**Kick-off: collaborative palletizing cell**

Our customers are system integrators who equip packing lines in food and household-goods plants. Their end users still stack cases by hand and have no room for a fence. They want a palletizing cell that arrives complete, works beside people, and can move to another line. We plan 100 a year.

What it must do:
- Take filled cartons of 364 x 275 x 268 mm, up to 20 kg, arriving 307 mm above the floor, and stack them on two GMA pallets (1016 x 1219 x 140 mm). One pallet is filled while the other is changed.
- Carry a payload of 30 kg at the tool face, gripper included. The tool face is ISO 9409-1-50-4-M6, because integrators fit their own tools.
- Stack to 1.7 m above the floor, pallet included, anywhere on either pallet.
- Place five cases a minute.

Where it goes:
- Floor space is 3.9 x 1.75 m at most, pallets included, infeed conveyor and supply lines excluded.
- It is set down by fork lift, on tines up to 150 x 60 mm, and stands free. Plants will not let us drill their floors.
- Complete with its conveyor it weighs no more than 750 kg.
- It runs from one 120 V, 20 A single-phase outlet and 6 bar plant air.
- Halls are dusty and get wiped and hosed. Whatever moves over the pallets must meet IP65.

Safety:
- There is no fence. The cell slows, then stops, as a person comes near. Safety functions meet ISO 13849 PL d.
- A case in the air stays held through a stop or a power cut.

We have our own sheet-metal, welding, machining, painting and assembly shops, and regular suppliers for castings, forgings, plastics, rubber, extrusions, gears, heat treatment, electronics and printed parts.

---

**Where the tool has to go**

The farthest case centre on a pallet lies 1,505 mm from a machine axis midway between the pallets. I allow 232 mm from tool face to cup lips. With the tool plumb, the last wrist bend is then 412 mm above the case top: at 820 mm for the first layer and 2,112 mm for a 1.7 m stack.

| Choice | Taken | Alternative, and why it loses |
|---|---|---|
| Manipulator | six-axis arm | A gantry must span pallets and infeed. From the pallets' front edge to the lane's middle is already 1.94 m, against 1.75 m. A four-axis arm with parallel rods has pinch gaps beside people |
| Mounting | on a column, shoulder axis at 1,549 mm | On the floor the shoulder is at 370 mm, and the top far corner needs a 2,295 mm span |
| Cables | inside hollow joints | An outside hose pack snags people and cartons |
| Links | hollow castings | Welded tubes need separate bearing housings, machined after distortion |
| Standing free | wide feet, controls as ballast | Anchors are ruled out, and much added ballast breaks 750 kg |

An upper arm of 950 mm and a forearm of 750 mm span 1,700 mm. With the wrist's 185 mm side offset, the far corner needs 1,662 mm at the first layer and 1,596 mm at the top. Setting that corner case down from 50 mm above its place on top needs 1,615 mm, so it goes in before its neighbours. The controls fill the cabinet round the column, so they take no floor of their own.

**What each joint must hold**

At full stretch the tool face is 1.88 m from the shoulder. I estimate 63 kg of links and drives beyond J2, centred 0.9 m out. The J4 and J5 cases put 30 kg 100 mm beyond the tool face.

| Axis | Need, N m | Rated / peak, N m |
|---|---|---|
| J1 | 175 kg m² (estimate) x 2.8 rad/s² = 490, plus its own rotor | 1,280 / 2,392 |
| J2 | 30 x 9.81 x 1.88 + 63 x 9.81 x 0.9 = 1,110 | 1,280 / 2,392 |
| J3 | 30 x 9.81 x 0.93 + about 107 for the forearm = 381 | 550 / 841 |
| J4 | 294 x 0.336 + about 12 for the wrist = 111 | 112 / 252 |
| J5 | 294 x 0.28 + about 5 for the wrist = 87 | 112 / 204 |
| J6 | 0.45 kg m² x 16 rad/s² = 7, plus its own rotor | 112 / 204 |

Rated torque is motor torque x ratio x 0.8 for the gear: at J2, 10 x 160 x 0.8 = 1,280.

J4 can use the small motor, with almost nothing to spare at that load, but not the small bearing. Its seam is 590 mm from J5, so the load tilts it by 294 x 0.87 = 256 N m and the forearm adds about 80. The small bearing is rated at 220 N m. J4 therefore gets a size 32 gear and a 480 N m bearing.

**One cartridge, four sizes**

Each joint is a bench-built cartridge: frameless motor, strain-wave gear, crossed-roller bearing, brake and two encoders. A spoked steel flexure on the output measures torque on two channels, so the controller can stop on contact or when they disagree. A guide tube, pressed into the flexure, keeps the harness off the fast rotor. It is 41 mm inside at J1 and 22 mm at J6.

**Links that open at the corner**

Each link is a pipe with a right-angle corner; the upper arm has two. A slanted cut takes off the outside of the corner and a cap closes it. The opening lets the link's screws be driven straight onto the previous joint.

The upper arm's waist is 146 mm across with walls of about 11 mm, I = 1.1 x 10⁷ mm⁴. Stress is 1,110,000 x 73 / 1.1 x 10⁷ = 7 MPa, so stiffness governs. If the whole upper arm were waist and carried that moment throughout, bending would lower the tool by about 1.9 mm. The cups' bellows take that up as a case is set down.

**Staying upright without anchors**

The rear feet are 598 mm behind J1. Reaching back over the conveyor, the load tips with 294 x 1.28 = 376 N m and the outer links with 63 x 9.81 x 0.3 = 185. The 460 kg stand holds with about 460 x 9.81 x 0.58 = 2,620. Braking from full speed is the hard case: I estimate a margin of 1.5 with two axes braking and only 1.14 with three. Sideways the deck's feet are only 470 mm from J1. Outriggers carry two of the three scanners and steady the cell that way, but are too soft to hold it alone.

**Holding a case through a power cut**

Six 78 mm bellows cups are 71 mm across inside the lip and hold about 6 x 3,960 mm² x 0.06 MPa = 1,400 N at 0.6 bar of vacuum, against 196 N of case. The drive valve latches and the air lockout is turned by hand, so no valve needs current to keep the vacuum. A separate valve blows the case off.

**Making 100 a year**

| Pieces | Material | Process and what it asks |
|---|---|---|
| Deck, column, gussets, arm plate | S235 | laser-cut plate and sawn tube, welded; the arm's seat is faced afterwards |
| Cabinet | S235 | mitred 30 mm tube under flat laser-cut sheet; only the door is folded |
| Base and five links | A356 | sand cast, each on one core; seams and cap faces machined |
| Six caps | ABS | injection moulded; walls lean to the draw |
| Cap gaskets | foam | laser cut, no dies |
| Motor carriers, end shields, guide tubes | 6061-T6 | turned, bearing seats true with their registers |
| Rotor shafts, flexures | 42CrMo4 | turned; shafts hardened at the seal lands and ground |
| Green joint rings | ABS | turned from tube |
| Cup rails | 6063-T6 | extrusion, drilled into its vacuum gallery |
| Scanner and air hoods | stainless 304 | laser cut and folded |
| Conveyor channels, stop, posts | S235 | laser cut and folded |

Moulds are unusual at this volume. The caps are large double-curved shells with screw bosses, and I estimate that the shoulder's, mould included, costs about a third of a sintered one.

Motors, gears, bearings, controller, scanners, safety PLC, pneumatics and rollers are bought. Gear flanges and output bearings are ordered to suit the barrels, so they are not off-the-shelf spares.

**Cables and supply**

One motor cable per joint, one serial bus, a tool lead and a 6 mm air tube run inside the arm. Rubber bushes grip them at both ends of each guide tube, and the cores between have slack to twist. The loom is one piece and is replaced whole.

**Building and servicing**

Weld and coat the stand, fit outriggers, feet and controls, then panels and door. Bolt on the base and work outward: cartridge, link, screws through the corner opening, next cartridge. Gripper and conveyor follow. Tail plate, encoder rings, board and brake come off a cartridge from the rear. An outrigger comes off only with the cell on the forks, because the rear foot's stem passes through it. Nobody should reach under a raised cell, so the stem's hole must become a slot open at the inner end, letting the outrigger draw out sideways while the cell stands; the strength left has to be worked out.

**Check against the brief**

- Volume, 100 a year: processes suit it; not costed.
- Payload 30 kg: within the joint ratings, with limits on load position, but not yet shown at J4: its 111 of 112 N m includes a guessed wrist, which must be weighed and J4's load limit set to suit. A 20 kg case held level sideways puts about 132 N m on J5, above its rating, so cases travel nearly plumb. J1 and J2 at their peak of 2,392 N m would tilt each other's bearing past its rated 2,000 N m, and J3 and J4 at theirs would tilt the next joint's past 480 and 220 N m, so the controller caps J1 and J2 at 2,000 N m, J3 at 480 and J4 at 220, all above what they need. It can't cap the spring brakes: at 18 x 160 = 2,880 N m on J1 and J2 and 6 x 160 = 960 on J3 they too tilt those bearings past their rating, so the weaker ones must stay under 2,000 and 480.
- Cartons and pallets: met for size and weight. The cups cover 258 x 242 mm of a 364 x 275 mm top, and 20 kg with about 7 kg of gripper makes 27. Filling one pallet while the other is changed isn't shown: the scanners would stop the arm, so separate fields for each side have to be worked out.
- Infeed height: met, 307 mm.
- Tool face: met, four M6 on a 50 mm circle, 31.5 mm bore, 63 mm spigot.
- Stack height 1.7 m: met for reach at the far corner; paths round a full stack to be tested.
- Five cases a minute: to be tested. The longest swing is about 151°, 2.4 s each way at 80°/s; with lifting and gripping I estimate 9 s. The cap on joint speeds lengthens that, and 12 s is the limit.
- Floor space: met, under 3.5 x 1.54 m.
- Fork tines: met, 190 x 90 mm clear.
- Standing free: met at rest; missed in braking, above all sideways and with three axes. Braking torque, not speed, sets the tipping moment, and in a power cut J2's 18 N m spring brake grips with 18 x 160 = 2,880 N m at the joint, where 1,110 holds it. So drives and spring brakes must both brake more softly, and joint speeds be capped to PL d to keep the stops short, until the margin is 1.5 in any stop and direction. Torques and speeds have to be worked out and the stops tested, and the cap lengthens the cycle.
- Mass: not shown. 677 kg is an estimate, less than a tenth under 750, and the new outriggers, hoods and seals will change it; the parts' weights have to be added up.
- Outlet: missed as rated, and to be tested. A plug-in machine may take 80% of a 20 A circuit (NEC 210.23), 1,920 W, so the controller's input must be limited and the cycle worked out again. Controller 2,000 W, controls 70 W and rollers 175 W make 2,245 W of 2,400 before supply losses. All rollers starting together would exceed it briefly, so the PLC gives their cards leave to start one at a time: 2,000 + 70 + 4 x 35 running + 87 starting = 2,297 W, before supply losses.
- Air at 6 bar: met; the regulator is set to 5.5 bar, the tube loses about 1.4, and the ejector needs 3.5.
- IP65: to be tested; lip seals, O-rings and gaskets close the arm. The gripper's valves and switches move over the pallets too, so they are bought to IP65.
- Hosing: missed. The cabinet has a fan and open slots, so it may be wiped but not hosed. Halls are hosed and it holds mains, so fan and slots need hose-proof hoods, and panel joints, column opening and cable holes need seals; the cooling left has to be worked out. The scanners, pallet sensors, screen, buttons, lamps and base connector, and the conveyor's motor rollers, cards and eyes, are bought without a rating and need a hose-proof one.
- Slow, stop, PL d: to be tested, with stopping distances. Joints have no hard stops, so the controller guards their limits. It is bought with safe torque off only and needs safe speed and position limits too; each function's PL has to be calculated.
- Case held through a stop or a power cut: the valve logic keeps the vacuum; leakage time to be tested. The 1,400 N sum leaves out the pull of hard braking, so the cups' grip must be worked out along with the braking torques.

The upper arm's underside at the waist is hard to feed in casting. Chills go there, and the first casting should be radiographed.

**Next**

1. Work out the braking torques and joint speeds, redraw the outriggers and close the cabinet. The model below has none of this yet, and its release waits for it.
2. Put the weaker spring brakes, the joints' speed caps, J4's load limit, the controller's input limit and safe speed and position limits, each side's scanner fields and the hose-proof ratings, once worked out, into the purchase and control data. They are missing too, and must be there before release.

design.py (build123d, millimetres) builds the pieces and their assembly, and ends with product, the parts list, where each made piece names the folder of its shop programs. Its other words: bodies: what moves as one, the first standing still; joins: how the copies of a body hold; joints: a tree, each at 0 in the pose drawn; stops: copies that meet at the end of a range; couples: gears, screws, belts and cables; cables: drawn only; order: each copy with the way it comes from, and how far; show: about six seconds of the product at work; beside: lies by the product; yearly: how many are made in a year; spec: the ratings, loads, sizes and flows of such a product; drives: what moves each axis; tools: tool points with their payload. Part 1 of 5:

FILE: design.py
"""Collaborative palletizing cell: a six-axis arm of 30 kg payload on a control cabinet, between two pallets."""

import math
from collections import defaultdict
from copy import deepcopy
from types import SimpleNamespace as Sizes

from build123d import *


# ---------------------------------------------------------------- the arm's axes
SHOULDER_HEIGHT, UPPER_ARM, FOREARM, WRIST_OFFSET, FLANGE_REACH = 370, 950, 750, 185, 180
HEADING, RISE, DROP = 54, 19.5, 48  # the arm's plane from +x, the upper arm above level, the forearm below it
ARM_OFFSET = 301  # the upper arm beside the plane of J1
J1_SEAM, J2_SEAM, J3_SEAM, J4_SEAM, J5_SEAM, J6_SEAM = 175, 170, 117, 160, 104, 120  # J1 and J3 from the crossing of axes after them, the others from the one before
GAP = 0.5  # half the width of a turning seam
FIT, CLOSE, TIGHT, BOND, GRIP = 0.05, 0.01, 0.04, 0.03, 0.25  # on the radius: a pilot's play, a register's, a press fit, a glue line, a rubber part's squeeze

# ---------------------------------------------------------------- joint cartridges
# z = 0 is the seam, +z the output. Sizes across are radii; *_m are thread sizes. Torques are N m: the motor's, the brake's and the gear's peak.
# LARGE is J1 and J2, MEDIUM J3, SMALL J5 and J6. STOUT is J4: the small motor behind a gear and bearing that can carry the forearm.
# The gears have their size's toothing. Their flanges and the output bearings are ordered to suit the barrels; tilt is the moment that a bearing is rated for.
LARGE = Sizes(name=58, ratio=160, torque=10, brake_torque=18, peak=2392, rim=112, bolts=105, bolt_m=8, count=12, race=96, spline=97.5, spline_bolts=86, flex=75,
              width=36, brim=3, foot=12, teeth=30, disc=12, hub=62, hub_height=22, slot=12, link_bolts=50, link_m=12, link_count=12, dowel=8, pilot=34,
              tube=22.5, tube_wall=2, bore=25, nose=28, journal=30, bearing=39, bearing_width=10, bearing_name=6812, seal=7,
              seat=33, magnet=51, stator=74, stack=52, case=84, case_m=5, brake=24, lead=9, bulkhead=20, ledge=24,
              rim_screw=65, keeper_screw=50, spline_screw=55, link_screw=35, case_screw=45, ring=36,
              tilt=2000, register=79, pin=6, screw_ring=5, tail=27.5, tail_width=6, tail_name=6709, bundle=18)
MEDIUM = Sizes(name=40, ratio=160, torque=4.3, brake_torque=6, peak=841, rim=80, bolts=73.5, bolt_m=6, count=12, race=66, spline=67.5, spline_bolts=59, flex=51,
               width=26, brim=2.5, foot=10, teeth=20, disc=9, hub=42, hub_height=16, slot=10, link_bolts=34, link_m=8, link_count=12, dowel=6, pilot=24,
               tube=17.5, tube_wall=1.5, bore=18.5, nose=21, journal=22.5, bearing=29, bearing_width=7, bearing_name=6809, seal=5,
               seat=24.5, magnet=34, stator=50, stack=42, case=60, case_m=4, brake=20, lead=8, bulkhead=14, ledge=20,
               rim_screw=50, keeper_screw=35, spline_screw=40, link_screw=25, case_screw=35, ring=36,
               tilt=750, register=54.5, pin=6, screw_ring=4, tail=22, tail_width=5, tail_name=6707, bundle=14)
SMALL = Sizes(name=25, ratio=100, torque=1.4, brake_torque=2, peak=204, rim=52, bolts=48, bolt_m=4, count=8, race=43, spline=42.5, spline_bolts=37.5, flex=32,
              width=18, brim=2, foot=7, teeth=14, disc=6, hub=28, hub_height=11, slot=5, link_bolts=23.5, link_m=5, link_count=8, dowel=4, pilot=16.5,
              tube=12.5, tube_wall=1.5, bore=13.5, nose=16, journal=17.5, bearing=23.5, bearing_width=7, bearing_name=6807, seal=4,
              seat=19.5, magnet=24, stator=35, stack=36, case=42, case_m=3, brake=16, lead=6, bulkhead=9, ledge=15,
              rim_screw=35, keeper_screw=25, spline_screw=25, link_screw=16, case_screw=30, ring=24,
              tilt=220, register=34.5, pin=4, screw_ring=2, tail=16, tail_width=4, tail_name=6705, bundle=9.5)
STOUT = Sizes(**vars(SMALL) | dict(name=32, peak=433, rim=66, bolts=61, bolt_m=5, count=12, race=54.5, spline=55, spline_bolts=48.5, flex=41.5,
                                   width=22, brim=2.5, foot=8, teeth=17, disc=9, hub=35, hub_height=16, slot=8, link_bolts=29, link_m=6, dowel=5, pilot=20,
                                   bulkhead=12, ledge=16, rim_screw=40, keeper_screw=30, spline_screw=35, link_screw=25, tilt=480, register=45, screw_ring=4))
SPOKES, CASE_SCREWS, BRAKE_TEETH = 8, 4, 12
BRIDGES = (247.5, 337.5, 67.5, 157.5)  # degrees; each opposed pair of strain bridges is one channel, in which side load and tilt cancel
PILOT_HEIGHT, SPIGOT, REGISTER, LIP, BACK_FACE, MEMBRANE, LEAD_GROOVE = 3, 3, 2, 2, 2, 0.6, 2.5
LEAD_IN, LAND_HRC, LAND_DEPTH = 1, 55, 0.6  # the rotor shaft's tapers onto its press seats, and the hard skin under its lip seals
SPACER, BOARD_THICKNESS, RING_WIDTH, TAIL_PLATE, TAIL_ARM, SET_SCREW, SET_SCREW_AT = 8, 1.6, 4, 10, 10, (2.5, 6), 220
BOARD_GAP, BOARD_POSTS = 35, (55, 180, 305)  # degrees; the motor's plug stands in the gap
BOARD_PLUGS = {"bus in": 79, "bus out": 104, "cells": 130, "bridge": 260}
PLUG, GAUGE = 14, (3.5, 6, 2)
WIDE_BOARD = Sizes(name="wide", inner=24.5, outer=54, posts=47, sensor=32, poles=32, plugs=47)
NARROW_BOARD = Sizes(name="narrow", inner=14.5, outer=41, posts=33, sensor=20.5, poles=20, plugs=35)
for s in (LARGE, MEDIUM, STOUT, SMALL):  # the stations along each cartridge
    s.motor, s.board = SMALL if s is STOUT else s, WIDE_BOARD if s in (LARGE, MEDIUM) else NARROW_BOARD
    s.z_brim = -s.width - s.brim
    s.z_foot = s.z_brim - s.foot
    s.z_keeper = s.z_foot + s.keeper_screw + 0.5
    s.z_nose = s.z_brim + s.width / 2
    s.z_front = s.z_nose - s.seal - LIP
    s.z_case = s.z_foot - s.stack - 2 - SPIGOT
    s.z_brake = s.z_case - s.bearing_width
    s.z_back = s.z_brake - s.brake
    s.z_board = s.z_back - SPACER - BOARD_THICKNESS
    s.z_ring = s.z_back - 12.5
    s.z_plate = s.z_board - SPACER
    s.z_tail = s.z_plate - s.tail_width + 0.5
    s.z_disc = GAP + s.teeth
    s.z_floor = s.z_disc - REGISTER + MEMBRANE
    s.z_recess = s.z_disc - 1 + s.seal
    s.z_hub = s.z_disc + s.hub_height
    s.z_wave = round(s.teeth / 5)
    s.case_bolts = (s.stator + s.case) / 2
    s.slots = s.hub + 0.5 + s.slot / 2
    s.slot_angle = round(360 / SPOKES - math.degrees(1.45 * s.slot / s.slots))
    s.boss, s.mouth, s.mouth_depth = s.race + 1.5, s.rim + 3, s.bolt_m + 2
    s.lead_at = s.stator - s.lead / 2 - 2
    s.cone = s.journal + round(0.38 * (s.bearing - s.journal), 1)

# ---------------------------------------------------------------- the links' skins
# Each link lies in its XY plane. Its long leg runs from the first y to the last through rows (x, y, radius); at a corner a barrel
# runs along Y to a seam. blend rounds the crotch; a cap's plane leans by slant and stands offset outside the corner.
SHOULDER = Sizes(wall=13, rows=((0, -6, 125), (J1_SEAM, 0, 120)),
                 corners=(Sizes(end=0, seam=J2_SEAM, radius=120, blend=30, slant=44, offset=2, screws=(0, 54, 126, 180, 234, 306)),))
ARM = Sizes(wall=11, rows=((0, 0, 114), (150, 0, 92), (320, 0, 79), (475, 0, 73), (630, 0, 78), (800, 0, 91), (UPPER_ARM, -10, 101)),
            corners=(Sizes(end=0, seam=ARM_OFFSET - J2_SEAM, radius=120, blend=18, slant=66, offset=48, screws=(0, 52, 125, 180, 235, 308)),
                     Sizes(end=-1, seam=ARM_OFFSET - J3_SEAM, radius=91, blend=55, slant=55, offset=3, screws=(0, 57, 128, 180, 232, 303))))
ELBOW = Sizes(wall=10, rows=((0, 0, 92), (J4_SEAM, 0, 75.6)),
              corners=(Sizes(end=0, seam=J3_SEAM, radius=91, blend=22, slant=45, offset=3, screws=(0, 113, 180, 247)),))
FORE = Sizes(wall=8, rows=((0, -7, 71), (250, -4, 67), (FOREARM - J4_SEAM, 0, 76)),
             corners=(Sizes(end=0, seam=J5_SEAM, radius=58.6, blend=28, slant=53, offset=1, screws=(0, 90, 180, 270)),))
WRIST = Sizes(wall=7, rows=((0, 0, 74), (J6_SEAM, 0, 58.5)),
              corners=(Sizes(end=0, seam=WRIST_OFFSET - J5_SEAM, radius=57.8, blend=12, slant=44, offset=7, screws=(0, 108, 180, 252)),))
LEG_INSET, HEEL_STEPS = 0.5, 14  # the inside of links and caps
CAP_WALL, CAP_FLOOR, CAP_RECESS, CAP_SCREW_INSET, CAP_DRAFT = 3, 3.5, 8.5, 9, 1
GASKET, GASKET_FREE, CAP_PAD, RIM_WIDTH, RIM_DEPTH = 1, 1.5, 7.5, 17, 13  # pads under the cap's screws stop the foam at a third of squeeze
BASE_HEIGHT, BASE_FOOT, FOOT_HEIGHT, BASE_BOLTS = SHOULDER_HEIGHT - J1_SEAM, 140, 22, 90
BOX_WIDTH, BOX_REACH, BOX_HEIGHT, BOX_WINDOW, BOX_MIDDLE = 148, 143, 104, (116, 72), 51
BOX_PLATE, BOX_SCREWS, AIR_INLET, EARTH_AT = 6, (66, 43), (45, 30), (128, 78)
PLUG_HOOD, PLUG_ENTRY, LEVER, LEVER_AT = (72, 44, 52), 18, (16, 1.5), (19, 10)
SOCKET_WINDOW, SOCKET_SCREWS = (65, 35), (41.5, 16)  # heavy-duty connector, size 10B
BASE_ROOM, BASE_RECESS, BASE_PINS = 87, (110, 14), (122, 8)
FOOT_SEAL, BOX_SEAL, FLANGE_SEAL, SQUEEZE = 3, 2, 1.5, 0.2  # O-ring cords; each groove is 1.5 cords wide
BOX_SEAL_PATH = (BOX_WINDOW[0] + 9, BOX_WINDOW[1] + 9, 16.5)
J1_RING = Sizes(inner=116, first=119, last=120, height=40)
J4_RING = Sizes(inner=71, first=76, last=75.2, height=30)
J6_RING = Sizes(inner=56.5, first=59, last=58, height=26)
FLANGE_FACE, FLANGE_PLATE, FLANGE_RADIUS, FLANGE_ROOM, FLANGE_BOLTS, PORT_HEIGHT, PORTS = FLANGE_REACH - J6_SEAM, 10, 57.5, 40, 48, 42, (135, 90)
ISO_CIRCLE, ISO_BORE, ISO_PIN = 25, 31.5, 6  # ISO 9409-1-50-4-M6
FLANGE_SHOULDER, FLANGE_PIN = 5, 4
MARK, MARK_AT = (2, 1.5), 9  # the dots that line up across a seam at an axis's zero: diameter and depth, and distance from the seam
CELL_PACK, CELL_AT = (50, 30, 15), 77

# ---------------------------------------------------------------- stand and cabinet
DECK_UNDER, DECK, DECK_HALF, DECK_FRONT, DECK_REAR, DECK_CORNER = 120, 12, 535, -680, 643, 60
DECK_TOP = DECK_UNDER + DECK
POCKET, POCKET_AT = (200, 100, 5), 215
COLUMN, COLUMN_WALL, GUSSET = 250, 8, (180, 400, 10)
CABINET_HALF, CABINET_TOP, CABINET_REAR, CABINET_BREAK, CABINET_FRONT, SLOPE = 381, 1152, 634, -14, -564, 26
ARM_PLATE, ARM_PLATE_THICKNESS, PLATE_GAP, WELD_ROOM = 305, 24, 3, 12  # the panels pass under the plate and round the column's welds
COLUMN_TOP = CABINET_TOP + PLATE_GAP
MOUNT = COLUMN_TOP + ARM_PLATE_THICKNESS
SHEET, BEND = 3, 4
FRAME, FRAME_WALL, SIDE_SHEET = 30, 4, 2  # each side is a mitred frame of square tube under a flat sheet
EDGE_SCREW = SIDE_SHEET + FRAME / 2
CONSOLE = round((CABINET_BREAK - CABINET_FRONT) / math.cos(math.radians(SLOPE)))
FRONT_TOP = round(CABINET_TOP - (CABINET_BREAK - CABINET_FRONT) * math.tan(math.radians(SLOPE))) - 4
TOP_SCREWS, CONSOLE_SCREWS, FLOOR_SCREWS = (20, 315, 605), (58, 323, 580), (-500, 0, 480)
FRONT_SCREWS, REAR_SCREWS = (190, 500, 820), (190, 360, 690, 1020, 1125)
SCREEN, SCREEN_GLASS, SCREEN_BODY, SCREEN_AT = (366, 293), (304, 228), (340, 262, 48), 343
BUTTON_ROW, BUTTON_PITCH, BUTTON_HOLE = 548, 62.5, 22.5
CABLE_HOLE, DECK_HOLE, DRAIN = (20, 205, 70), 22, 60
REAR_DOOR, REAR_DOOR_AT, DOOR_SHEET, DOOR_HOLE, ISOLATOR_AT = (744, 840, 21), 690, 2, (342, 8), (-251, 1000)
REAR_OPENING, DOOR_GAP, DOOR_SEAL, DOOR_SWING = (650, 790), 3, (6, 4.5), 120
HINGES, HINGE_AXIS, HINGE_SCREWS, LEAF_SCREWS, LATCH_AT, LATCH_CAM = (370, 930), 651, (7, 23), (60, 73), 295, 45
LAMP_AT, PALLET_SENSOR = (240, 700), -20  # a status lamp faces each pallet, and a sensor in the outrigger looks at its middle stringer
FRONT_DOOR, FRONT_DOOR_AT, FAN, FAN_AT = (392, 380), 670, (150, 125, 66), 620
GLANDS, FRONT_GLAND, DECK_HOLES = [(x, 195) for x in (-130, -40, 200, 250, 300)], (130, 195), [(x, 585) for x in (-330, 330)]
ARM_CABLE, SCANNER_CABLE, REAR_CABLES = 13, 6, (11, 8, 11, 8, 6)  # at the rear: mains, network, conveyor power, conveyor signals, air
CONTROLLER, CONTROLLER_AT = (410, 370, 277), -345
BACKPLATE, BACKPLATE_TAB, BACKPLATE_AT, RAIL_HEIGHT, RAIL = (600, 720), (95, 925), 480, 560, 580
BACKPLATE_UNDER, BACKPLATE_POSTS, BACKPLATE_SCREWS = 260, (15 - RAIL / 2, RAIL / 2 - 15), (280, 700)
OUTRIGGER, OUTRIGGER_WALL, OUTRIGGER_SPAN, LEAD_HOLE = 90, 8, (370, 1540), (1294, 50)  # the lead hole is the largest drill's
OUTRIGGER_AT = DECK_REAR - OUTRIGGER / 2
OUTRIGGER_BOLTS, OUTRIGGER_FOOT = [(x, y) for x in (410, 500) for y in (-22, 22)], 1420
# The cell is set down by fork lift and stands free. Its rear feet stand at the deck's corners, and their stems pass through the outriggers.
FEET_HALF, FEET_FRONT = 470, -560
FEET = [(x, y) for x in (-FEET_HALF, FEET_HALF) for y in (FEET_FRONT, OUTRIGGER_AT)]
TIP_PLATE, TIP_SCREWS, TIP_WING = (1455, 1705, 6), ((1475, 0), (1500, -24), (1500, 24)), ((62, 80), (120, 115))
SCANNER_PIVOT, SCANNER_AIMS, SCANNER_LOCK, FRONT_SCANNER = (1645, 65), (21, 42), 32, -622
SCANNER_BACK, SCANNER_POST, SCANNER_LIFT = 32, (100, 160, 5), 14
SCANNER_BODY, SCANNER_OPTICS, SCANNER_HEAD = (92, 110, 56), (24, 50), (48, 18)  # the optics turn between the body and the display's head
HOOD_DEPTH, HOOD_FAR, HOOD_NEAR, HOOD_CORNER, HOOD_NOTCH, HOOD_LIP = 104, 103, 62, 48, (46, 33), 20
HOOD_WINDOW, HOOD_WINDOW_AT = (42, 32), (-6, 30)
AIR_AT, AIR_HOOD, AIR_HEIGHT, INLET_LEG, INLET_DIP = 720, (180, 105, 380), 340, 200, 47

# ---------------------------------------------------------------- gripper
# Its x and y are the cell's, as it stands over the conveyor; z = 0 is the top of the carrier plate.
ADAPTER_LENGTH, ADAPTER_FLOOR, ADAPTER_BOLTS = 140, 43, 52
CARRIER, CARRIER_TAB = (296, 140, 12), (-15, 84, 102)  # the tab's middle, width and reach
CUP_RAIL, CUP_RAIL_AT, CUP_RAIL_LEDGE, GALLERY = (400, 50, 28), 82, (16, 12), 9  # each rail's gallery lies over its row of cups
RAIL_INSIDE, RAIL_BOLT_ROW, RAIL_BOLTS, RAIL_PORT = 54, 62, (-135, 60, 135), 136
END_BLOCK, END_BLOCK_AT, END_BLOCK_BOLT = (50, 164, 20), 175, 183
CUPS, CUP, STEM = (-90, 0, 90), (78, 44), 8
CUP_DROP = CARRIER[2] + CUP_RAIL[2] + STEM + CUP[1]
EJECTOR = Sizes(at=(-108, 2), size=(50, 44, 48))
DRIVE_VALVE = Sizes(at=(CARRIER_TAB[0], 82), size=(50, 36, 56))
BLOW_OFF = Sizes(at=(88, -48), size=(32, 30, 30))
UNIT_FOOT, DRIVE_PORT, VACUUM_PORT, SUCTION_PORTS, SUCTION_TUBE, COIL, SWITCH, FITTING = 13, 20, 36, (-11, 11), 10, 28, 22, 18

# ---------------------------------------------------------------- conveyor and load
LANE, LANE_WIDTH, CONVEYOR_MIDDLE, CONVEYOR_LENGTH, CHANNEL, CHANNEL_UNDER = 1256, 430, 1550, 2100, (150, 67), 180
ROLLER, ROLLER_PITCH, ROLLERS, ROLLER_HEIGHT, GROOVES, ZONE = 48, 76.2, 27, 283, (24, 38), 6  # one motor roller and one eye to each zone
MOTOR_ROLLERS, CARDS, CARD, CARD_HEIGHT = range(2, ROLLERS, ZONE), (-760, -300, 160, 610, 800), (90, 44, 24), 232
GUIDE, GUIDE_TOP, SPARE_HOLES = 25, 420, ((-68, 791), 80, 10)
POST, POST_TAB, POST_BOLTS = (24, 5), 27, (135, 157)  # the guides' posts rise from the legs, between two rollers
GUIDE_POSTS = [gap * ROLLER_PITCH for gap in (-11.5, 0.5, 11.5)]
STOP_SCREWS, STOP_RODS, STOP_ROD_AT = [(1030, z) for z in (225, 295)], {"Stop rod": 270, "Stop buffer": 20}, [(y, 390) for y in (111, -111)]
BRACKET_AT, BRACKET, BRACKET_SIDE, BRACKET_LIP, EYE_AT = -740, (95, 186), (218, 78, 45), (32, 16), (45, -90)
ZONE_EYE_HEIGHT = ROLLER_HEIGHT + ROLLER / 2 + 6
PALLET, PALLET_AT = (1016, 1219, 140), (1050, -70)
CASE, QUEUE, CASE_PLAY = (364, 275, 268), (1230, 1705, 2175), 4  # the play is between the guides, and between cases on a pallet
GUIDE_GAP, GUIDE_SHIFT, GUIDE_SLOT = CASE[1] + CASE_PLAY, -6, 20  # the posts are set in the legs' slots to the case and its line

# ---------------------------------------------------------------- standard sizes
PITCH = {2.5: 0.45, 3: 0.5, 4: 0.7, 5: 0.8, 6: 1, 8: 1.25, 10: 1.5, 12: 1.75, 16: 2, 20: 2.5}
CLEARANCE = {2.5: 2.9, 3: 3.4, 4: 4.5, 5: 5.5, 6: 6.6, 8: 9, 10: 11, 12: 13.5, 20: 22}
HEAD = {2.5: 4.5, 3: 5.5, 4: 7, 5: 8.5, 6: 10, 8: 13, 10: 16, 12: 18}
KEY = {2.5: 2, 3: 2.5, 4: 3, 5: 4, 6: 5, 8: 6, 10: 8, 12: 10}
NUTS = {4: (7, 3.2), 5: (8, 4.7), 8: (13, 6.8), 12: (18, 10.8), 20: (30, 18)}
CLINCH_HOLE = 8.7  # M6 self-clinching nut
BUTTON_HEAD = {5: (9.5, 2.75, 3), 6: (10.5, 3.3, 4)}
UP = (Align.CENTER, Align.CENTER, Align.MIN)
DOWN = (Align.CENTER, Align.CENTER, Align.MAX)


# ================================================================ features that many pieces share
DRILLED = []  # the holes of the piece that was built last, for its programs


def circle_of(radius, count, start=None):
    """Evenly spaced places, half a pitch off the x axis unless a start is given."""
    return [polar(radius, (180 / count if start is None else start) + 360 * k / count) for k in range(count)]


def corners_of(x, y):
    return [(i * x, j * y) for i in (-1, 1) for j in (-1, 1)]


def level(z, plane=Plane.XY, way=1):
    """The plane z above another, facing up or (way -1) down."""
    return Plane(plane.origin + plane.z_dir * z, plane.x_dir, plane.z_dir * way)


def broken(points, edge):
    """An outline with a chamfer on each square outside corner. A corner with a third number has a chamfer of that size."""
    edges, points = [p[2] if len(p) > 2 else edge for p in points], [p[:2] for p in points]
    turn = math.copysign(1, sum(a[0] * b[1] - a[1] * b[0] for a, b in zip(points, points[1:] + points[:1])))
    out = []
    for before, here, after, edge in zip(points[-1:] + points[:-1], points, points[1:] + points[:1], edges):
        a, b = Vector(before) - Vector(here), Vector(after) - Vector(here)
        size = min(edge, 0.4 * a.length, 0.4 * b.length)
        if edge and here[0] > 0 and turn * b.normalized().cross(a.normalized()).Z > 0.95:
            out += [(here[0] + v.X / v.length * size, here[1] + v.Y / v.length * size) for v in (a, b)]
        else:
            out.append(here)
    return out


def turned(points, edge=0.0, plane=Plane.XY, mode=Mode.ADD):
    """Revolves an outline of (radius, z) about a plane's z axis, its outside corners chamfered by edge."""
    with BuildSketch(Plane(plane.origin, plane.x_dir, -plane.y_dir)) as outline:
        with BuildLine():
            Polyline(broken(list(points), edge), close=True)
        make_face()
    return revolve(outline.sketch, Axis(plane.origin, plane.z_dir), mode=mode)


def band(inner, outer, low, high):
    return [(inner, low), (outer, low), (outer, high), (inner, high)]


def drilled(plane, places, d, depth, **kind):
    """Holes that go in at a plane, against its normal."""
    with Locations(plane), Locations(*places):
        Cylinder(d / 2, depth, align=DOWN, mode=Mode.SUBTRACT)
    DRILLED.extend(dict(at=plane.from_local_coords(p), along=-plane.z_dir, d=d, depth=depth, **kind) for p in places)


def reamed(plane, places, d, depth):
    """Blind holes for dowels; the drill goes a little deeper."""
    with Locations(plane), Locations(*places):
        Cylinder(round(d - 0.2, 1) / 2, depth + 0.6, align=DOWN, mode=Mode.SUBTRACT)
    drilled(plane, places, d, depth, ream=True)


def clinch_holes(plane, places):
    drilled(plane, places, CLINCH_HOLE, SHEET, through=True)


def tapped(plane, places, m, depth, through=False, pitch=None):
    """Threads; a blind one is drilled three pitches deeper."""
    pitch = pitch or PITCH[m]
    core, deep = round(m - pitch + 0.01, 1), depth + (0 if through else 3 * pitch)
    with Locations(plane), Locations(*places):
        Cylinder(m / 2, depth, align=DOWN, mode=Mode.SUBTRACT)
        if not through:
            Cylinder(core / 2, deep, align=DOWN, mode=Mode.SUBTRACT)
    DRILLED.extend(dict(at=plane.from_local_coords(p), along=-plane.z_dir, d=core, depth=deep, tap=m, tap_depth=depth, pitch=pitch, through=through) for p in places)


def cut_holes(plane, places, d, depth=SHEET):
    """Plain holes that the laser cuts, or that a bought part comes with."""
    with Locations(plane), Locations(*places):
        Cylinder(d / 2, depth, align=DOWN, mode=Mode.SUBTRACT)


def fold(plane, start, end, leg, t=SHEET, way=1, radius=BEND):
    """A right-angle flange on the edge start-end of a sheet that lies on plane; the sheet is left of that edge.
    way 1 folds up, -1 down; leg is the flat length. Gives the plane that the flange lies on, x along the edge."""
    a, b = plane.from_local_coords(start), plane.from_local_coords(end)
    run = (b - a).normalized()
    out = run.cross(plane.z_dir)
    pivot = t + radius if way > 0 else -radius
    with BuildSketch(Plane(a, out, -run)) as section:
        with Locations((0, pivot)):
            Circle(radius + t)
            Circle(radius, mode=Mode.SUBTRACT)
            Rectangle(2 * (radius + t), 2 * (radius + t), align=(Align.MIN, Align.MAX if way > 0 else Align.MIN), mode=Mode.INTERSECT)
        with Locations((radius, pivot)):
            Rectangle(t, leg, align=(Align.MIN, Align.MIN if way > 0 else Align.MAX))
    extrude(section.sketch, (b - a).length, dir=run)
    return Plane(a + out * (radius + t * (way > 0)) + plane.z_dir * pivot, run, -out * way)


# ================================================================ the links' skins
def station(rows, x):
    """Centre, radius and taper of a leg at x, on a smooth curve through its rows."""
    k = max([i for i in range(len(rows) - 1) if rows[i][0] <= x] or [0])
    a, b = rows[k], rows[k + 1]
    h = b[0] - a[0]
    slope = lambda i: (rows[min(i + 1, len(rows) - 1)][2] - rows[max(i - 1, 0)][2]) / (rows[min(i + 1, len(rows) - 1)][0] - rows[max(i - 1, 0)][0])
    p, q, t = slope(k), slope(k + 1), min(max((x - a[0]) / h, 0), 1)
    radius = (1 + 2 * t) * (1 - t) ** 2 * a[2] + t * (1 - t) ** 2 * h * p + t * t * (3 - 2 * t) * b[2] + t * t * (t - 1) * h * q
    taper = 6 * t * (1 - t) * (b[2] - a[2]) / h + (1 - t) * (1 - 3 * t) * p + t * (3 * t - 2) * q
    lean = (rows[-1][1] - rows[0][1]) / rows[-1][0]
    return rows[0][1] + lean * x, radius + taper * (x - a[0] - t * h), taper


def off_leg(rows, x, y, z, last=math.inf):
    """How far a point lies outside a leg that ends in a ball, and in which direction."""
    t = min(max(x, 0), last)
    for _ in range(3):
        centre, _, taper = station(rows, t)
        t = min(max(x + taper * math.hypot(y - centre, z) / math.sqrt(1 - taper ** 2), 0), last)
    centre, radius, _ = station(rows, t)
    far = math.hypot(x - t, y - centre, z) or 1e-9
    return far - radius, ((x - t) / far, (y - centre) / far, z / far)


def off_skin(link, x, y, z):
    """How far a point lies outside a link: its leg and the nearer barrel, blended in the crotch."""
    both = len(link.corners) > 1
    corner = link.corners[both and x > link.rows[-1][0] / 2]
    x0, y0, ball = link.rows[corner.end]
    a, m = off_leg(link.rows, x, y, z, link.rows[-1][0] if both else math.inf)
    b, n = off_leg(((0, 0, ball), (corner.seam - y0, 0, corner.radius)), y - y0, x - x0, z)
    blend = corner.blend * (1 - m[0] * n[1] - m[1] * n[0] - m[2] * n[2]) + 1e-6
    return min(a, b) - max(blend - abs(a - b), 0) ** 2 / (4 * blend)


def skin_point(link, centre, way):
    """Where a line from inside reaches the skin."""
    (x, y, z), (i, j, k), low, high = tuple(centre), tuple(way), 0.0, 8.0
    while off_skin(link, x + i * high, y + j * high, z + k * high) < 0:
        low, high = high, high + 8
    for _ in range(16):
        t = (low + high) / 2
        low, high = (t, high) if off_skin(link, x + i * t, y + j * t, z + k * t) < 0 else (low, t)
    return centre + way * low


def closed_curve(points):
    return Wire([Edge.make_spline(points, periodic=True, parameters=list(range(len(points) + 1)))])


def section_planes(link):
    """Centre and inward direction of each section: a fan round every corner, even steps along the leg."""
    fans = []
    for corner in link.corners:
        x0, y0, ball = link.rows[corner.end]
        side, pivot, fan = (-1 if corner.end else 1), 1.6 * ball, []
        for y in (max(corner.seam - y0 + 12, pivot + 0.35 * ball),):
            fan.append((Vector(x0, y0 + y), Vector(side, 0)))
        for k in range(-8, 9):
            c, s = polar(1, 45 + 45 * (0.35 * k / 8 + 0.65 * (k / 8) ** 3))
            reach = pivot / (c ** 4 + s ** 4) ** 0.25
            fan.append((Vector(x0 + side * (pivot - reach * c), y0 + pivot - reach * s), Vector(side * c, s)))
        fans.append(fan)
    first = fans[0][-1][0].X
    last = fans[1][-1][0].X if len(fans) > 1 else max(link.rows[-1][0] + 12, first + 0.35 * link.rows[0][2])
    steps = max(round((last - first) / 45), 1)
    run = [first + (last - first) * k / steps for k in range(1, steps + (len(fans) == 1))]
    return fans[0] + [(Vector(x, station(link.rows, x)[0]), Vector(0, 1)) for x in run] + (fans[1][::-1] if len(fans) > 1 else [])


def belts(face, sections, rings):
    """A lofted face, parted at every second section. The belts run into each other without an edge, and each keeps its own stretch of the surface."""
    cuts, last, faces = [0, *range(2, len(rings) - 1, 2), len(rings) - 1], len(rings) - 1, []
    for low, high in zip(cuts, cuts[1:]):
        belt, (centre, inward) = face, sections[high]
        if high < last:
            disc = Face(Wire.make_circle(max((p - centre).length for p in rings[high]) + 5, Plane(centre, inward, inward.cross(Vector(0, 0, 1)))))
            belt, face = sorted(face.split(disc, Keep.ALL).faces(), key=lambda f: min((Vector(v) - rings[low][0]).length for v in f.vertices()))
        faces.append(deepcopy(belt))
        faces[-1].geom_adaptor().Segment(0, 1, max(low - 0.5, 0) / last, min(high + 0.5, last) / last)
    return faces


SKINS = {}


def skin(link):
    """A link's outer body, lofted through its sections along four rails and running past its seams."""
    if id(link) not in SKINS:
        ways, sections = [polar(1, 30 + 15 * k) for k in range(24)], section_planes(link)
        rings = [[skin_point(link, centre, inward * c + Vector(0, 0, s)) for c, s in ways] for centre, inward in sections]
        rails = [Edge.make_spline([ring[k] for ring in rings], parameters=list(range(len(rings)))) for k in range(0, 24, 6)]
        face = Face.make_gordon_surface([closed_curve(ring).edge() for ring in rings], rails)
        lids = [Face(Wire([e])) for e in face.edges() if (e @ 0 - e @ 1).length < 1e-3]
        SKINS[id(link)] = Solid(Shell(belts(face, sections, rings) + lids))
    return SKINS[id(link)]


def inner_body(link, wall):
    """What lies a wall's thickness inside the skin: the leg, and at each corner a barrel whose round heel takes in the leg's end."""
    (_, first, _), (length, last, _) = link.rows[0], link.rows[-1]
    steps, leg = math.ceil(length / 80), []
    for x in (length * k / steps for k in range(steps + 1)):
        _, radius, taper = station(link.rows, x)
        leg.append(((radius - wall - LEG_INSET) * math.sqrt(1 - taper ** 2), x - taper * (radius - wall)))
    with BuildPart() as body:
        turned([(0, leg[0][1]), *leg, (0, leg[-1][1])], plane=Plane((0, first, 0), (first - last, length, 0), (length, last - first, 0)))
        for corner in link.corners:
            x, y, ball = link.rows[corner.end]
            lean = math.degrees(math.asin((ball - corner.radius) / (corner.seam - y)))
            heel = [polar(ball - wall, lean - (lean + 90) * (k / HEEL_STEPS) ** 1.4) for k in range(HEEL_STEPS - 1, -1, -1)]
            across, along = polar(corner.radius - wall, lean)
            turned([(0, heel[0][1]), *heel, (across, corner.seam - y + along), (0, corner.seam - y + along)], plane=Plane((x, y, 0), (-1 if corner.end else 1, 0, 0), (0, 1, 0)))
    return body.part


def cap_plane(link, corner):
    """The cap's underside, facing out, with its origin in the middle of the opening and x toward the long leg."""
    x0, y0, _ = link.rows[corner.end]
    side, (c, s) = (-1 if corner.end else 1), polar(1, corner.slant)
    out, along = Vector(-side * c, -s), Vector(side * s, -c)
    start = Vector(x0, y0) + out * corner.offset
    return Plane((skin_point(link, start, along) + skin_point(link, start, -along)) / 2, along, out)


def rim_points(link, corner, inset, angles=range(5, 360, 10)):
    """Points on the cap's plane, inset from its rim."""
    plane, points = cap_plane(link, corner), []
    for angle in angles:
        a, p, b = (plane.to_local_coords(skin_point(link, plane.origin, plane.from_local_coords(polar(1, angle + e)) - plane.origin)) for e in (-2, 0, 2))
        p += Vector(0, 0, 1).cross(b - a).normalized() * inset
        points.append((round(p.X, 2), round(p.Y, 2)))
    return points


def rim_face(link, corner, inset):
    return Face(closed_curve([Vector(p) for p in rim_points(link, corner, inset)]))


def cap_screws(link, corner):
    return rim_points(link, corner, CAP_SCREW_INSET, corner.screws)


def socket(origin, way, size, radius, drives, mark, ring=None, across=None):
    """One end of a link: the seam's plane with z toward the joint's output, whether this end holds the motor, and the angle of its zero mark."""
    across = across or ((1, 0, 0) if abs(way[0]) < 0.5 else (0, 1, 0))
    return Sizes(plane=Plane(origin, across, way), size=size, radius=radius, drives=drives, mark=mark, ring=ring, out=1 if drives else -1)


BASE_SOCKET = socket((0, 0, BASE_HEIGHT), (0, 0, 1), LARGE, 120, True, 180, ring=J1_RING, across=(0, 1, 0))
SHOULDER.ends = (socket((J1_SEAM, 0, 0), (-1, 0, 0), LARGE, 120, False, 90), socket((0, J2_SEAM, 0), (0, 1, 0), LARGE, 120, True, 270))
ARM.ends = (socket((0, ARM.corners[0].seam, 0), (0, -1, 0), LARGE, 120, False, 90),
            socket((UPPER_ARM, ARM.corners[1].seam, 0), (0, 1, 0), MEDIUM, 91, True, 270, across=(-1, 0, 0)))
ELBOW.ends = (socket((0, J3_SEAM, 0), (0, -1, 0), MEDIUM, 91, False, 180), socket((J4_SEAM, 0, 0), (1, 0, 0), STOUT, 76, True, 90))
FORE.ends = (socket((FOREARM - J4_SEAM, 0, 0), (-1, 0, 0), STOUT, 76, False, 90, J4_RING), socket((0, J5_SEAM, 0), (0, 1, 0), SMALL, 59, True, 270))
WRIST.ends = (socket((0, WRIST.corners[0].seam, 0), (0, -1, 0), SMALL, 59, False, 90), socket((J6_SEAM, 0, 0), (1, 0, 0), SMALL, 59, True, 90))
FLANGE_SOCKET = socket((0, 0, 0), (0, 0, 1), SMALL, 59, False, 90)


def socket_steps(end):
    """The machined bores of a link's end, from the seam inward, as (radius, depth)."""
    s = end.size
    if end.drives:
        return [(s.rim + FIT, -s.z_foot), (s.case + 2, s.ledge - s.z_foot)]
    return [(s.mouth, s.mouth_depth), (s.spline + 2.5, s.z_hub), (s.pilot + FIT, s.z_hub + s.bulkhead)]


def seam_plane(end):
    """The seam, facing out of the link."""
    return level(0, end.plane, end.out)


def bore_socket(end):
    """Bores, lead-ins and holes of one end of a link."""
    s, seam, steps = end.size, seam_plane(end), socket_steps(end)
    outline, top = [(0, 1), (steps[0][0] + 0.5, 1)], GAP
    for k, (radius, depth) in enumerate(steps):
        outline += [(radius + 0.5, -top), (radius, -top - 0.5), (radius, -depth - (k == len(steps) - 1) * 0.5)]
        top = depth
    turned(outline + [(0, outline[-1][1])], plane=seam, mode=Mode.SUBTRACT)
    if end.ring:
        turned(band(end.ring.inner, end.radius + 10, -GAP - end.ring.height, 1), plane=seam, mode=Mode.SUBTRACT)
    if end.drives:
        tapped(level(s.z_foot, end.plane), circle_of(s.bolts, s.count), s.bolt_m, s.rim_screw + s.z_foot + 2 * PITCH[s.bolt_m])
        reamed(level(s.z_foot, end.plane), [(s.bolts, 0)], s.pin - 0.02, s.pin + 2)
    else:
        turned(band(0, screw_seat(s), s.z_hub + s.bulkhead - BACK_FACE, s.z_hub + s.bulkhead + 1), plane=end.plane, mode=Mode.SUBTRACT)
        output_holes(end)


def screw_seat(s):
    """The radius of the face behind a bulkhead that the link's screws bear on."""
    return s.link_bolts + HEAD[s.link_m] / 2 + 0.5


def link_places(s):
    """The link's screws; the dowel takes the first place on their circle."""
    return circle_of(s.link_bolts, s.link_count + 1, 0)[1:]


def output_holes(end):
    s = end.size
    floor = level(s.z_hub, end.plane, -1)
    drilled(floor, link_places(s), CLEARANCE[s.link_m], s.bulkhead, through=True)
    drilled(floor, [(s.link_bolts, 0)], s.dowel + 0.03, s.bulkhead, ream=True, through=True)


def mark_ray(end):
    """The place on a joint's axis, and the way out from it, of a zero mark; it keeps clear of a green ring."""
    z = -end.out * (MARK_AT + (end.ring.height - 4 if end.ring else 0))
    return end.plane.from_local_coords((0, 0, z)), end.plane.from_local_coords(polar(1, end.mark)) - end.plane.origin


def zero_mark(point, way):
    drilled(Plane(point + way, z_dir=way), [(0, 0)], MARK[0], MARK[1] + 1)


def clear_of_ends(link):
    for end in link.ends:
        turned(band(0, end.radius + 14, -socket_steps(end)[-1][1], 200), plane=seam_plane(end), mode=Mode.SUBTRACT)


def cap_opening(link, corner, past=0.0):
    """The way through the rim under a cap; it leaves the solid ends whole."""
    plane = level(past, cap_plane(link, corner))
    with BuildPart() as opening:
        extrude(plane * rim_face(link, corner, RIM_WIDTH), past + GASKET + RIM_DEPTH + 0.5, dir=-plane.z_dir)
        clear_of_ends(link)
    return opening.part


def link_room(link):
    """The cored room: the inside, less the solid ends and the rims under the caps."""
    inside = inner_body(link, link.wall)
    with BuildPart() as room:
        add(inside)
        clear_of_ends(link)
        for corner in link.corners:
            split(bisect_by=level(-GASKET - RIM_DEPTH, cap_plane(link, corner)), keep=Keep.BOTTOM)
    return room.part


def cast_link(link):
    """A hollow link, cut from its skin."""
    room, openings = link_room(link), [cap_opening(link, corner) for corner in link.corners]
    with BuildPart() as part:
        add(skin(link))
        for end in link.ends:
            turned(band(0, end.radius + 40, -GAP, 200), plane=seam_plane(end), mode=Mode.SUBTRACT)
        for corner in link.corners:
            split(bisect_by=level(-GASKET, cap_plane(link, corner)), keep=Keep.BOTTOM)
        add(room, mode=Mode.SUBTRACT)
        for corner, opening in zip(link.corners, openings):
            add(opening, mode=Mode.SUBTRACT)
            tapped(level(-GASKET, cap_plane(link, corner)), cap_screws(link, corner), 4, 9)
        for end in link.ends:
            bore_socket(end)
            centre, way = mark_ray(end)
            zero_mark(skin_point(link, centre, way), way)
    return part.part


def cap_outside(link, corner):
    """A cap as a solid dome with its screw recesses, standing on XY."""
    dome = cap_plane(link, corner).to_local_coords(skin(link))
    with BuildPart() as part:
        add(dome)
        split(bisect_by=Plane.XY, keep=Keep.TOP)
        with Locations(Plane.XY.offset(CAP_FLOOR)), Locations(*cap_screws(link, corner)):
            Cone(CAP_RECESS / 2, CAP_RECESS / 2 + 100 * math.tan(math.radians(CAP_DRAFT)), 100, align=UP, mode=Mode.SUBTRACT)
        with Locations(*cap_screws(link, corner)):
            Cylinder(CAP_PAD / 2, GASKET, align=DOWN)
        cut_holes(level(CAP_FLOOR), cap_screws(link, corner), CLEARANCE[4], CAP_FLOOR + GASKET)
    return part.part


def cap_room(link, corner):
    """The hollow of a cap, round its screw bosses; it runs 1 below the rim."""
    dome = cap_plane(link, corner).to_local_coords(inner_body(link, CAP_WALL))
    boss = CAP_RECESS / 2 + CAP_WALL
    with BuildPart() as room:
        add(dome)
        split(bisect_by=Plane.XY.offset(-1), keep=Keep.TOP)
        with Locations(Plane.XY.offset(-2)), Locations(*cap_screws(link, corner)):
            Cone(boss, boss + 110 * math.tan(math.radians(CAP_DRAFT)), 110, align=UP, mode=Mode.SUBTRACT)
    return room.part


def moulded_cap(link, corner):
    outside, room = cap_outside(link, corner), cap_room(link, corner)
    with BuildPart() as part:
        add(outside)
        add(room, mode=Mode.SUBTRACT)
    return part.part


def cut_gasket(link, corner):
    outer, inner = rim_face(link, corner, 0.2), rim_face(link, corner, RIM_WIDTH)
    with BuildPart() as part:
        with BuildSketch():
            add(outer)
            add(inner, mode=Mode.SUBTRACT)
            with Locations(*cap_screws(link, corner)):
                Circle(CAP_PAD / 2 + 0.4, mode=Mode.SUBTRACT)
        extrude(amount=GASKET_FREE)
    return part.part


# ================================================================ links, caps and gaskets
def make_shoulder():
    return cast_link(SHOULDER)


def cage_plane():
    """The back of the upper arm's J2 bulkhead, where the encoder cells sit."""
    end = ARM.ends[0].plane
    return Plane(end.from_local_coords((-CELL_AT, 0, LARGE.z_hub + LARGE.bulkhead)), end.y_dir, end.z_dir)


CAGE_SCREWS = [(side * (CELL_PACK[0] / 2 + 10), y) for side in (-1, 1) for y in (-10, -1)]


def make_upper_arm():
    casting = cast_link(ARM)
    with BuildPart() as part:
        add(casting)
        tapped(cage_plane(), CAGE_SCREWS, 3, 8)
    return part.part


def make_elbow():
    return cast_link(ELBOW)


def make_forearm():
    return cast_link(FORE)


def make_wrist():
    return cast_link(WRIST)


def make_shoulder_cap():
    return moulded_cap(SHOULDER, SHOULDER.corners[0])


def make_lower_arm_cap():
    return moulded_cap(ARM, ARM.corners[0])


def make_upper_arm_cap():
    return moulded_cap(ARM, ARM.corners[1])


def make_elbow_cap():
    return moulded_cap(ELBOW, ELBOW.corners[0])


def make_forearm_cap():
    return moulded_cap(FORE, FORE.corners[0])


def make_wrist_cap():
    return moulded_cap(WRIST, WRIST.corners[0])


def make_shoulder_gasket():
    return cut_gasket(SHOULDER, SHOULDER.corners[0])


def make_lower_arm_gasket():
    return cut_gasket(ARM, ARM.corners[0])


def make_upper_arm_gasket():
    return cut_gasket(ARM, ARM.corners[1])


def make_elbow_gasket():
    return cut_gasket(ELBOW, ELBOW.corners[0])


def make_forearm_gasket():
    return cut_gasket(FORE, FORE.corners[0])


def make_wrist_gasket():
    return cut_gasket(WRIST, WRIST.corners[0])


# ================================================================ base, rings and tool flange
BOLT_SEAT = (77, 67, 10)  # the milled seats of the foot's bolts begin at this x and y, with this radius
BOX_FACE = Plane((0, BOX_REACH, BOX_MIDDLE), (-1, 0, 0), (0, 1, 0))
EARTH_FACE = Plane((BOX_WIDTH / 2, *EARTH_AT), (0, 1, 0), (1, 0, 0))


def base_outside(stock=0.0):
    """The waisted body and its connector box, running stock past the faces that are machined."""
    top = BASE_HEIGHT - GAP
    with BuildPart() as part:
        with BuildSketch(Plane.XZ):
            with BuildLine():
                Polyline((0, top + stock), (0, -stock), (BASE_FOOT, -stock), (BASE_FOOT, FOOT_HEIGHT), (112, 30))
                ThreePointArc((112, 30), (101, 40), (97, 58))
                ThreePointArc((97, 58), (104, 95), (J1_RING.first, 128))
                Polyline((J1_RING.first, 128), (J1_RING.first, top + stock), (0, top + stock))
            make_face()
        revolve(axis=Axis.Z)
        with BuildSketch(Plane.YZ):
            with Locations((60, -stock - 3)):
                Rectangle(BOX_REACH + stock + 3 - 60, BOX_HEIGHT + stock + 3, align=Align.MIN)
        extrude(amount=BOX_WIDTH / 2, both=True, taper=1.5)
    return part.part


def base_room_outline():
    ledge = BASE_HEIGHT + LARGE.z_foot - LARGE.ledge
    return [(0, -1), (BASE_RECESS[0], -1), (BASE_RECESS[0], BASE_RECESS[1] - 6), (BASE_ROOM, BASE_RECESS[1] + 14), (BASE_ROOM, ledge - 6), (BASE_ROOM - 3, ledge), (0, ledge)]


def base_window(past=0):
    with BuildPart() as window:
        with BuildSketch(level(past, BOX_FACE)):
            RectangleRounded(*BOX_WINDOW, 12)
        extrude(amount=40 - BOX_REACH - past)
    return window.part


def seal_rebate(radius, cord):
    """The outer radius and the depth of an O-ring's seat at the edge of a bore."""
    return radius + 1.5 * cord, (1 - SQUEEZE) * cord

def make_base():
    outside, window = base_outside(), base_window()
    with BuildPart() as part:
        add(outside)
        split(bisect_by=Plane.XY, keep=Keep.TOP)
        split(bisect_by=BOX_FACE, keep=Keep.BOTTOM)
        turned(base_room_outline(), mode=Mode.SUBTRACT)
        add(window, mode=Mode.SUBTRACT)
        bore_socket(BASE_SOCKET)
        centre, way = mark_ray(BASE_SOCKET)
        zero_mark(centre + way * J1_RING.first, way)
        outer, depth = seal_rebate(BASE_RECESS[0], FOOT_SEAL)
        turned(band(0, outer, 0, depth), mode=Mode.SUBTRACT)
        with BuildSketch(BOX_FACE):
            for side, mode in ((1, Mode.ADD), (-1, Mode.SUBTRACT)):
                wider = side * 1.5 * BOX_SEAL
                RectangleRounded(BOX_SEAL_PATH[0] + wider, BOX_SEAL_PATH[1] + wider, BOX_SEAL_PATH[2] + wider / 2, mode=mode)
        extrude(amount=(SQUEEZE - 1) * BOX_SEAL, mode=Mode.SUBTRACT)
        tapped(BOX_FACE, corners_of(*BOX_SCREWS), 4, 10)
        tapped(EARTH_FACE, [(0, 0)], 5, 10)
        back, start, radius = BOLT_SEAT
        for side in (1, -1):
            with BuildSketch(Plane.YZ.offset(side * back)) as seats, Locations(*[(way * (start + BASE_FOOT / 2), FOOT_HEIGHT + radius) for way in (1, -1)]):
                SlotOverall(BASE_FOOT, 2 * radius)
            extrude(seats.sketch, side * BASE_FOOT, mode=Mode.SUBTRACT)
        drilled(level(0, way=-1), corners_of(BASE_BOLTS, BASE_BOLTS), CLEARANCE[12], FOOT_HEIGHT, through=True)
        drilled(level(0, way=-1), circle_of(BASE_PINS[0], 2, 0), BASE_PINS[1] + 0.03, 30, ream=True, through=True)
    return part.part


def make_connector_plate():
    with BuildPart() as part:
        with BuildSketch():
            RectangleRounded(BOX_WIDTH, 2 * BOX_MIDDLE - 2, 4)
            RectangleRounded(*SOCKET_WINDOW, 4, mode=Mode.SUBTRACT)
        extrude(amount=BOX_PLATE)
        face = level(BOX_PLATE)
        drilled(face, corners_of(*BOX_SCREWS), CLEARANCE[4], BOX_PLATE, through=True)
        tapped(face, corners_of(*SOCKET_SCREWS), 4, BOX_PLATE, through=True)
        tapped(face, [(-AIR_INLET[0], AIR_INLET[1])], 10, BOX_PLATE, through=True, pitch=1)
    return part.part


def ring_outline(ring):
    return [(ring.inner + BOND, 0), (ring.first, 0), (ring.last, ring.height), (ring.inner + BOND, ring.height)]


def green_ring(ring):
    with BuildPart() as part:
        turned(ring_outline(ring), 0.4)
    return part.part


def make_base_ring():
    return green_ring(J1_RING)


def make_forearm_ring():
    return green_ring(J4_RING)


def make_flange_ring():
    return green_ring(J6_RING)


def flange_hub_outline():
    (mouth, step), (pocket, floor), (pilot, back) = socket_steps(FLANGE_SOCKET)
    top, seat = FLANGE_FACE - FLANGE_PLATE, GAP + J6_RING.height
    outer, depth = seal_rebate(FLANGE_ROOM, FLANGE_SEAL)
    return [(mouth, GAP), (J6_RING.inner, GAP), (J6_RING.inner, seat), (FLANGE_RADIUS, seat), (FLANGE_RADIUS, top), (outer, top), (outer, top - depth),
            (FLANGE_ROOM, top - depth), (FLANGE_ROOM, back - BACK_FACE),
            (pilot, back - BACK_FACE), (pilot, floor), (pocket, floor), (pocket, step), (mouth, step)]


def port_plane(angle):
    return Plane((*polar(FLANGE_RADIUS - 1, angle), PORT_HEIGHT), (0, 0, 1), (*polar(1, angle), 0))


def make_flange_hub():
    with BuildPart() as part:
        turned(flange_hub_outline(), 0.3)
        output_holes(FLANGE_SOCKET)
        tapped(level(FLANGE_FACE - FLANGE_PLATE), circle_of(FLANGE_BOLTS, 8), 4, 11)
        reamed(level(FLANGE_FACE - FLANGE_PLATE), [(FLANGE_BOLTS, 0)], FLANGE_PIN - 0.02, FLANGE_PIN + 2)
        way = mark_ray(FLANGE_SOCKET)[1]
        zero_mark(way * FLANGE_RADIUS + Vector(0, 0, J6_RING.height + 5), way)
        for angle in PORTS:  # tool air and tool signals
            drilled(level(2, port_plane(angle)), [(0, 0)], 14, 2, flat=True)
            tapped(port_plane(angle), [(0, 0)], 10, FLANGE_RADIUS - FLANGE_ROOM, through=True, pitch=1)
    return part.part


def tool_flange_outline():
    return [(0, -4), (FLANGE_ROOM - FIT, -4), (FLANGE_ROOM - FIT, 0), (FLANGE_RADIUS, 0), (FLANGE_RADIUS, FLANGE_SHOULDER), (ISO_BORE, FLANGE_SHOULDER), (ISO_BORE, FLANGE_PLATE),
            (ISO_BORE / 2, FLANGE_PLATE), (ISO_BORE / 2, FLANGE_PLATE - 6), (0, FLANGE_PLATE - 6)]


def make_tool_flange():
    with BuildPart() as part:
        turned(tool_flange_outline(), 0.5)
        drilled(level(FLANGE_SHOULDER), circle_of(FLANGE_BOLTS, 8), CLEARANCE[4], FLANGE_SHOULDER, through=True)
        drilled(level(FLANGE_SHOULDER), [(FLANGE_BOLTS, 0)], FLANGE_PIN + 0.03, FLANGE_SHOULDER, ream=True, through=True)
        tapped(level(FLANGE_PLATE), circle_of(ISO_CIRCLE, 4), 6, 8.5)  # ISO 9409-1-50-4-M6
        reamed(level(FLANGE_PLATE), [(ISO_CIRCLE, 0)], ISO_PIN + 0.01, 8)  # H7
    return part.part


# ================================================================ the made parts of a joint cartridge
def keeper_places(s):
    """Two screws hold the gear to the carrier while the cartridge is on the bench."""
    return circle_of(s.bolts, 2, 90)


def motor_carrier_outline(s):
    """The flexspline centres on the register in its face; the front bearing floats in its bore."""
    hole, lip, flange = s.bearing + CLOSE, s.bearing - 2, s.z_brim - REGISTER
    return [(hole, s.z_nose), (s.bearing + 5, s.z_nose), (s.bearing + 5, s.z_brim), (s.boss - CLOSE, s.z_brim), (s.boss - CLOSE, flange), (s.rim, flange), (s.rim, s.z_foot),
            (s.case, s.z_foot), (s.case, s.z_case), (s.stator + BOND, s.z_case), (s.stator + BOND, s.z_foot), (hole, s.z_foot), (hole, s.z_front), (lip, s.z_front),
            (lip, s.z_front + LIP), (hole, s.z_front + LIP)]


def make_motor_carrier(s):
    with BuildPart() as part:
        turned(motor_carrier_outline(s), 0.5)
        flange, depth = level(s.z_brim - REGISTER), s.foot - REGISTER
        drilled(flange, circle_of(s.bolts, s.count), CLEARANCE[s.bolt_m], depth, through=True)
        drilled(flange, [(s.bolts, 0)], s.pin + 0.03, depth, ream=True, through=True)
        tapped(flange, keeper_places(s), s.bolt_m, depth, through=True)
        tapped(level(s.z_case, way=-1), case_places(s), s.case_m, s.case_screw - s.brake - s.bearing_width + 1.5)
    return part.part


def case_places(s):
    """The case screws, as a plane that faces the rear has them."""
    return circle_of(s.case_bolts, CASE_SCREWS, 22.5)


def end_shield_outline(s):
    """The rear bearing locates the rotor: the brake's flange clamps its outer ring against this lip."""
    top, lip = s.z_case + SPIGOT, s.bearing - 2
    return [(lip, top), (s.stator, top), (s.stator, s.z_case), (s.case, s.z_case), (s.case, s.z_brake), (s.bearing + CLOSE, s.z_brake), (s.bearing + CLOSE, s.z_case), (lip, s.z_case)]


def make_end_shield(s):
    with BuildPart() as part:
        turned(end_shield_outline(s), 0.5)
        rear = level(s.z_brake, way=-1)
        drilled(rear, case_places(s), CLEARANCE[s.case_m], s.bearing_width, through=True)
        drilled(rear, [(s.lead_at, 0)], s.lead, s.bearing_width + SPIGOT, through=True)
    return part.part


def rotor_shaft_outline(s):
    """Both ends are under the press seats' size: the wave generator passes clear over the nose seal's land, and the encoder ring slides on the tail."""
    front, rear, land, journal = s.z_front - 1 - s.bearing_width, s.z_case, s.z_disc - 2, s.journal + 0.005
    collar, ring = s.z_foot - s.stack / 5, s.z_back - 1
    nose, tail = land + s.seal, ring - RING_WIDTH
    return [(s.bore, nose), (s.nose - FIT, nose), (s.nose - FIT, land), (s.nose + TIGHT, land - LEAD_IN),
            (s.nose + TIGHT, s.z_wave), (journal, s.z_wave), (journal, front), (s.seat, front), (s.seat, collar + 3),
            (s.seat + 1.5, collar + 3), (s.seat + 1.5, collar), (s.seat - BOND, collar), (s.seat - BOND, rear), (journal, rear), (journal, s.z_brake + 0.5),
            (s.nose + TIGHT, s.z_brake + 0.5), (s.nose + TIGHT, ring + LEAD_IN), (s.nose - CLOSE, ring), (s.nose - CLOSE, tail), (s.bore, tail)]


def make_rotor_shaft(s):
    with BuildPart() as part:
        turned(rotor_shaft_outline(s), 0.4)
    return part.part


def torque_flexure_outline(s):
    rear, rim, bore, stop = s.z_disc - REGISTER, s.z_disc + s.disc, s.tube - s.tube_wall, s.z_hub - LEAD_GROOVE
    seat = s.tube - round(s.tube / 600, 2)  # a press fit that strains the guide tube to half its yield
    return [(bore, s.z_hub + PILOT_HEIGHT), (s.pilot, s.z_hub + PILOT_HEIGHT), (s.pilot, s.z_hub), (s.hub, s.z_hub), (s.hub, rim), (s.spline, rim), (s.spline, s.z_disc),
            (s.register - CLOSE, s.z_disc), (s.register - CLOSE, rear), (s.nose + 4, rear), (s.nose + 4, s.z_recess), (seat, s.z_recess), (seat, stop), (bore, stop)]


def lead_angle(s):
    """The bridges' lead crosses the hub between the two link screws that are nearest the first bridge."""
    pitch = 360 / (s.link_count + 1)
    return (BRIDGES[0] // pitch + 0.5) * pitch


def make_torque_flexure(s):
    """Hub and rim joined by narrow spokes. The thin membrane under the pockets carries the bridges and, with blind threads, keeps the grease in."""
    with BuildPart() as part:
        turned(torque_flexure_outline(s), 0.5)
        with BuildSketch(level(s.z_floor)):
            for k in range(SPOKES):
                with BuildLine(mode=Mode.PRIVATE) as arc:
                    CenterArc((0, 0), s.slots, (k + 0.5) * 360 / SPOKES - s.slot_angle / 2, s.slot_angle)
                SlotArc(arc.line.edge(), s.slot)
        extrude(amount=s.disc + REGISTER, mode=Mode.SUBTRACT)
        with Locations(Location((0, 0, s.z_hub - LEAD_GROOVE), (0, 0, lead_angle(s)))):
            Box(s.hub + 1, LEAD_GROOVE, LEAD_GROOVE + PILOT_HEIGHT, align=(Align.MIN, Align.CENTER, Align.MIN), mode=Mode.SUBTRACT)
        drilled(level(s.z_disc + s.disc), circle_of(s.spline_bolts, s.count), CLEARANCE[s.bolt_m], s.disc, through=True)
        tapped(level(s.z_hub), link_places(s), s.link_m, math.ceil(s.link_screw - s.screw_ring - s.bulkhead + BACK_FACE + 1.5 * PITCH[s.link_m]))
        reamed(level(s.z_hub), [(s.link_bolts, 0)], s.dowel - 0.02, s.dowel + 4)
    return part.part


def guide_tube_outline(s):
    """Pressed into the flexure up to its stop. The tail slides in its bearing, and the output encoder's ring lies against the shoulder."""
    bore, body, tail, top, front = s.tube - s.tube_wall, s.tube + 0.5, s.tube - CLOSE, s.z_hub - LEAD_GROOVE, s.z_recess - 0.5
    return [(bore, s.z_tail), (tail, s.z_tail), (tail, s.z_ring), (body, s.z_ring), (body, front), (s.tube, front), (s.tube, top), (bore, top)]


def make_guide_tube(s):
    with BuildPart() as part:
        turned(guide_tube_outline(s), 0.4)
    return part.part


def tail_plate_blank(s):
    """A ring with an arm to each of the board's posts; z runs to the rear, from the face on the posts."""
    with BuildPart() as part:
        with BuildSketch() as outline:
            Circle(s.tail + 4)
            for angle, post in zip(BOARD_POSTS, board_posts(s.board)):
                with Locations(Vector(post) / 2):
                    SlotCenterToCenter(s.board.posts, TAIL_ARM, rotation=angle)
            fillet([v for v in outline.vertices() if math.hypot(v.X, v.Y) < s.tail + 4.1 and min(math.dist((v.X, v.Y), polar(s.tail + 4, a)) for a in BOARD_POSTS) < TAIL_ARM], 3)
            Circle(s.tube - 1, mode=Mode.SUBTRACT)
        extrude(amount=TAIL_PLATE)
    return part.part


def make_tail_plate(s):
    """Holds the guide tube's rear bearing, and behind it the bush that grips the harness on the fixed side."""
    blank, seat, bush = tail_plate_blank(s), s.tail - CLOSE, s.tube + 1
    with BuildPart() as part:
        add(blank)
        turned([(0, 0), (seat + 0.4, 0), (seat, 0.4), (seat, s.tail_width), (bush, s.tail_width), (bush, TAIL_PLATE), (0, TAIL_PLATE)], mode=Mode.SUBTRACT)
        drilled(level(0, way=-1), [(x, -y) for x, y in board_posts(s.board)], CLEARANCE[3], TAIL_PLATE, through=True)
    return part.part
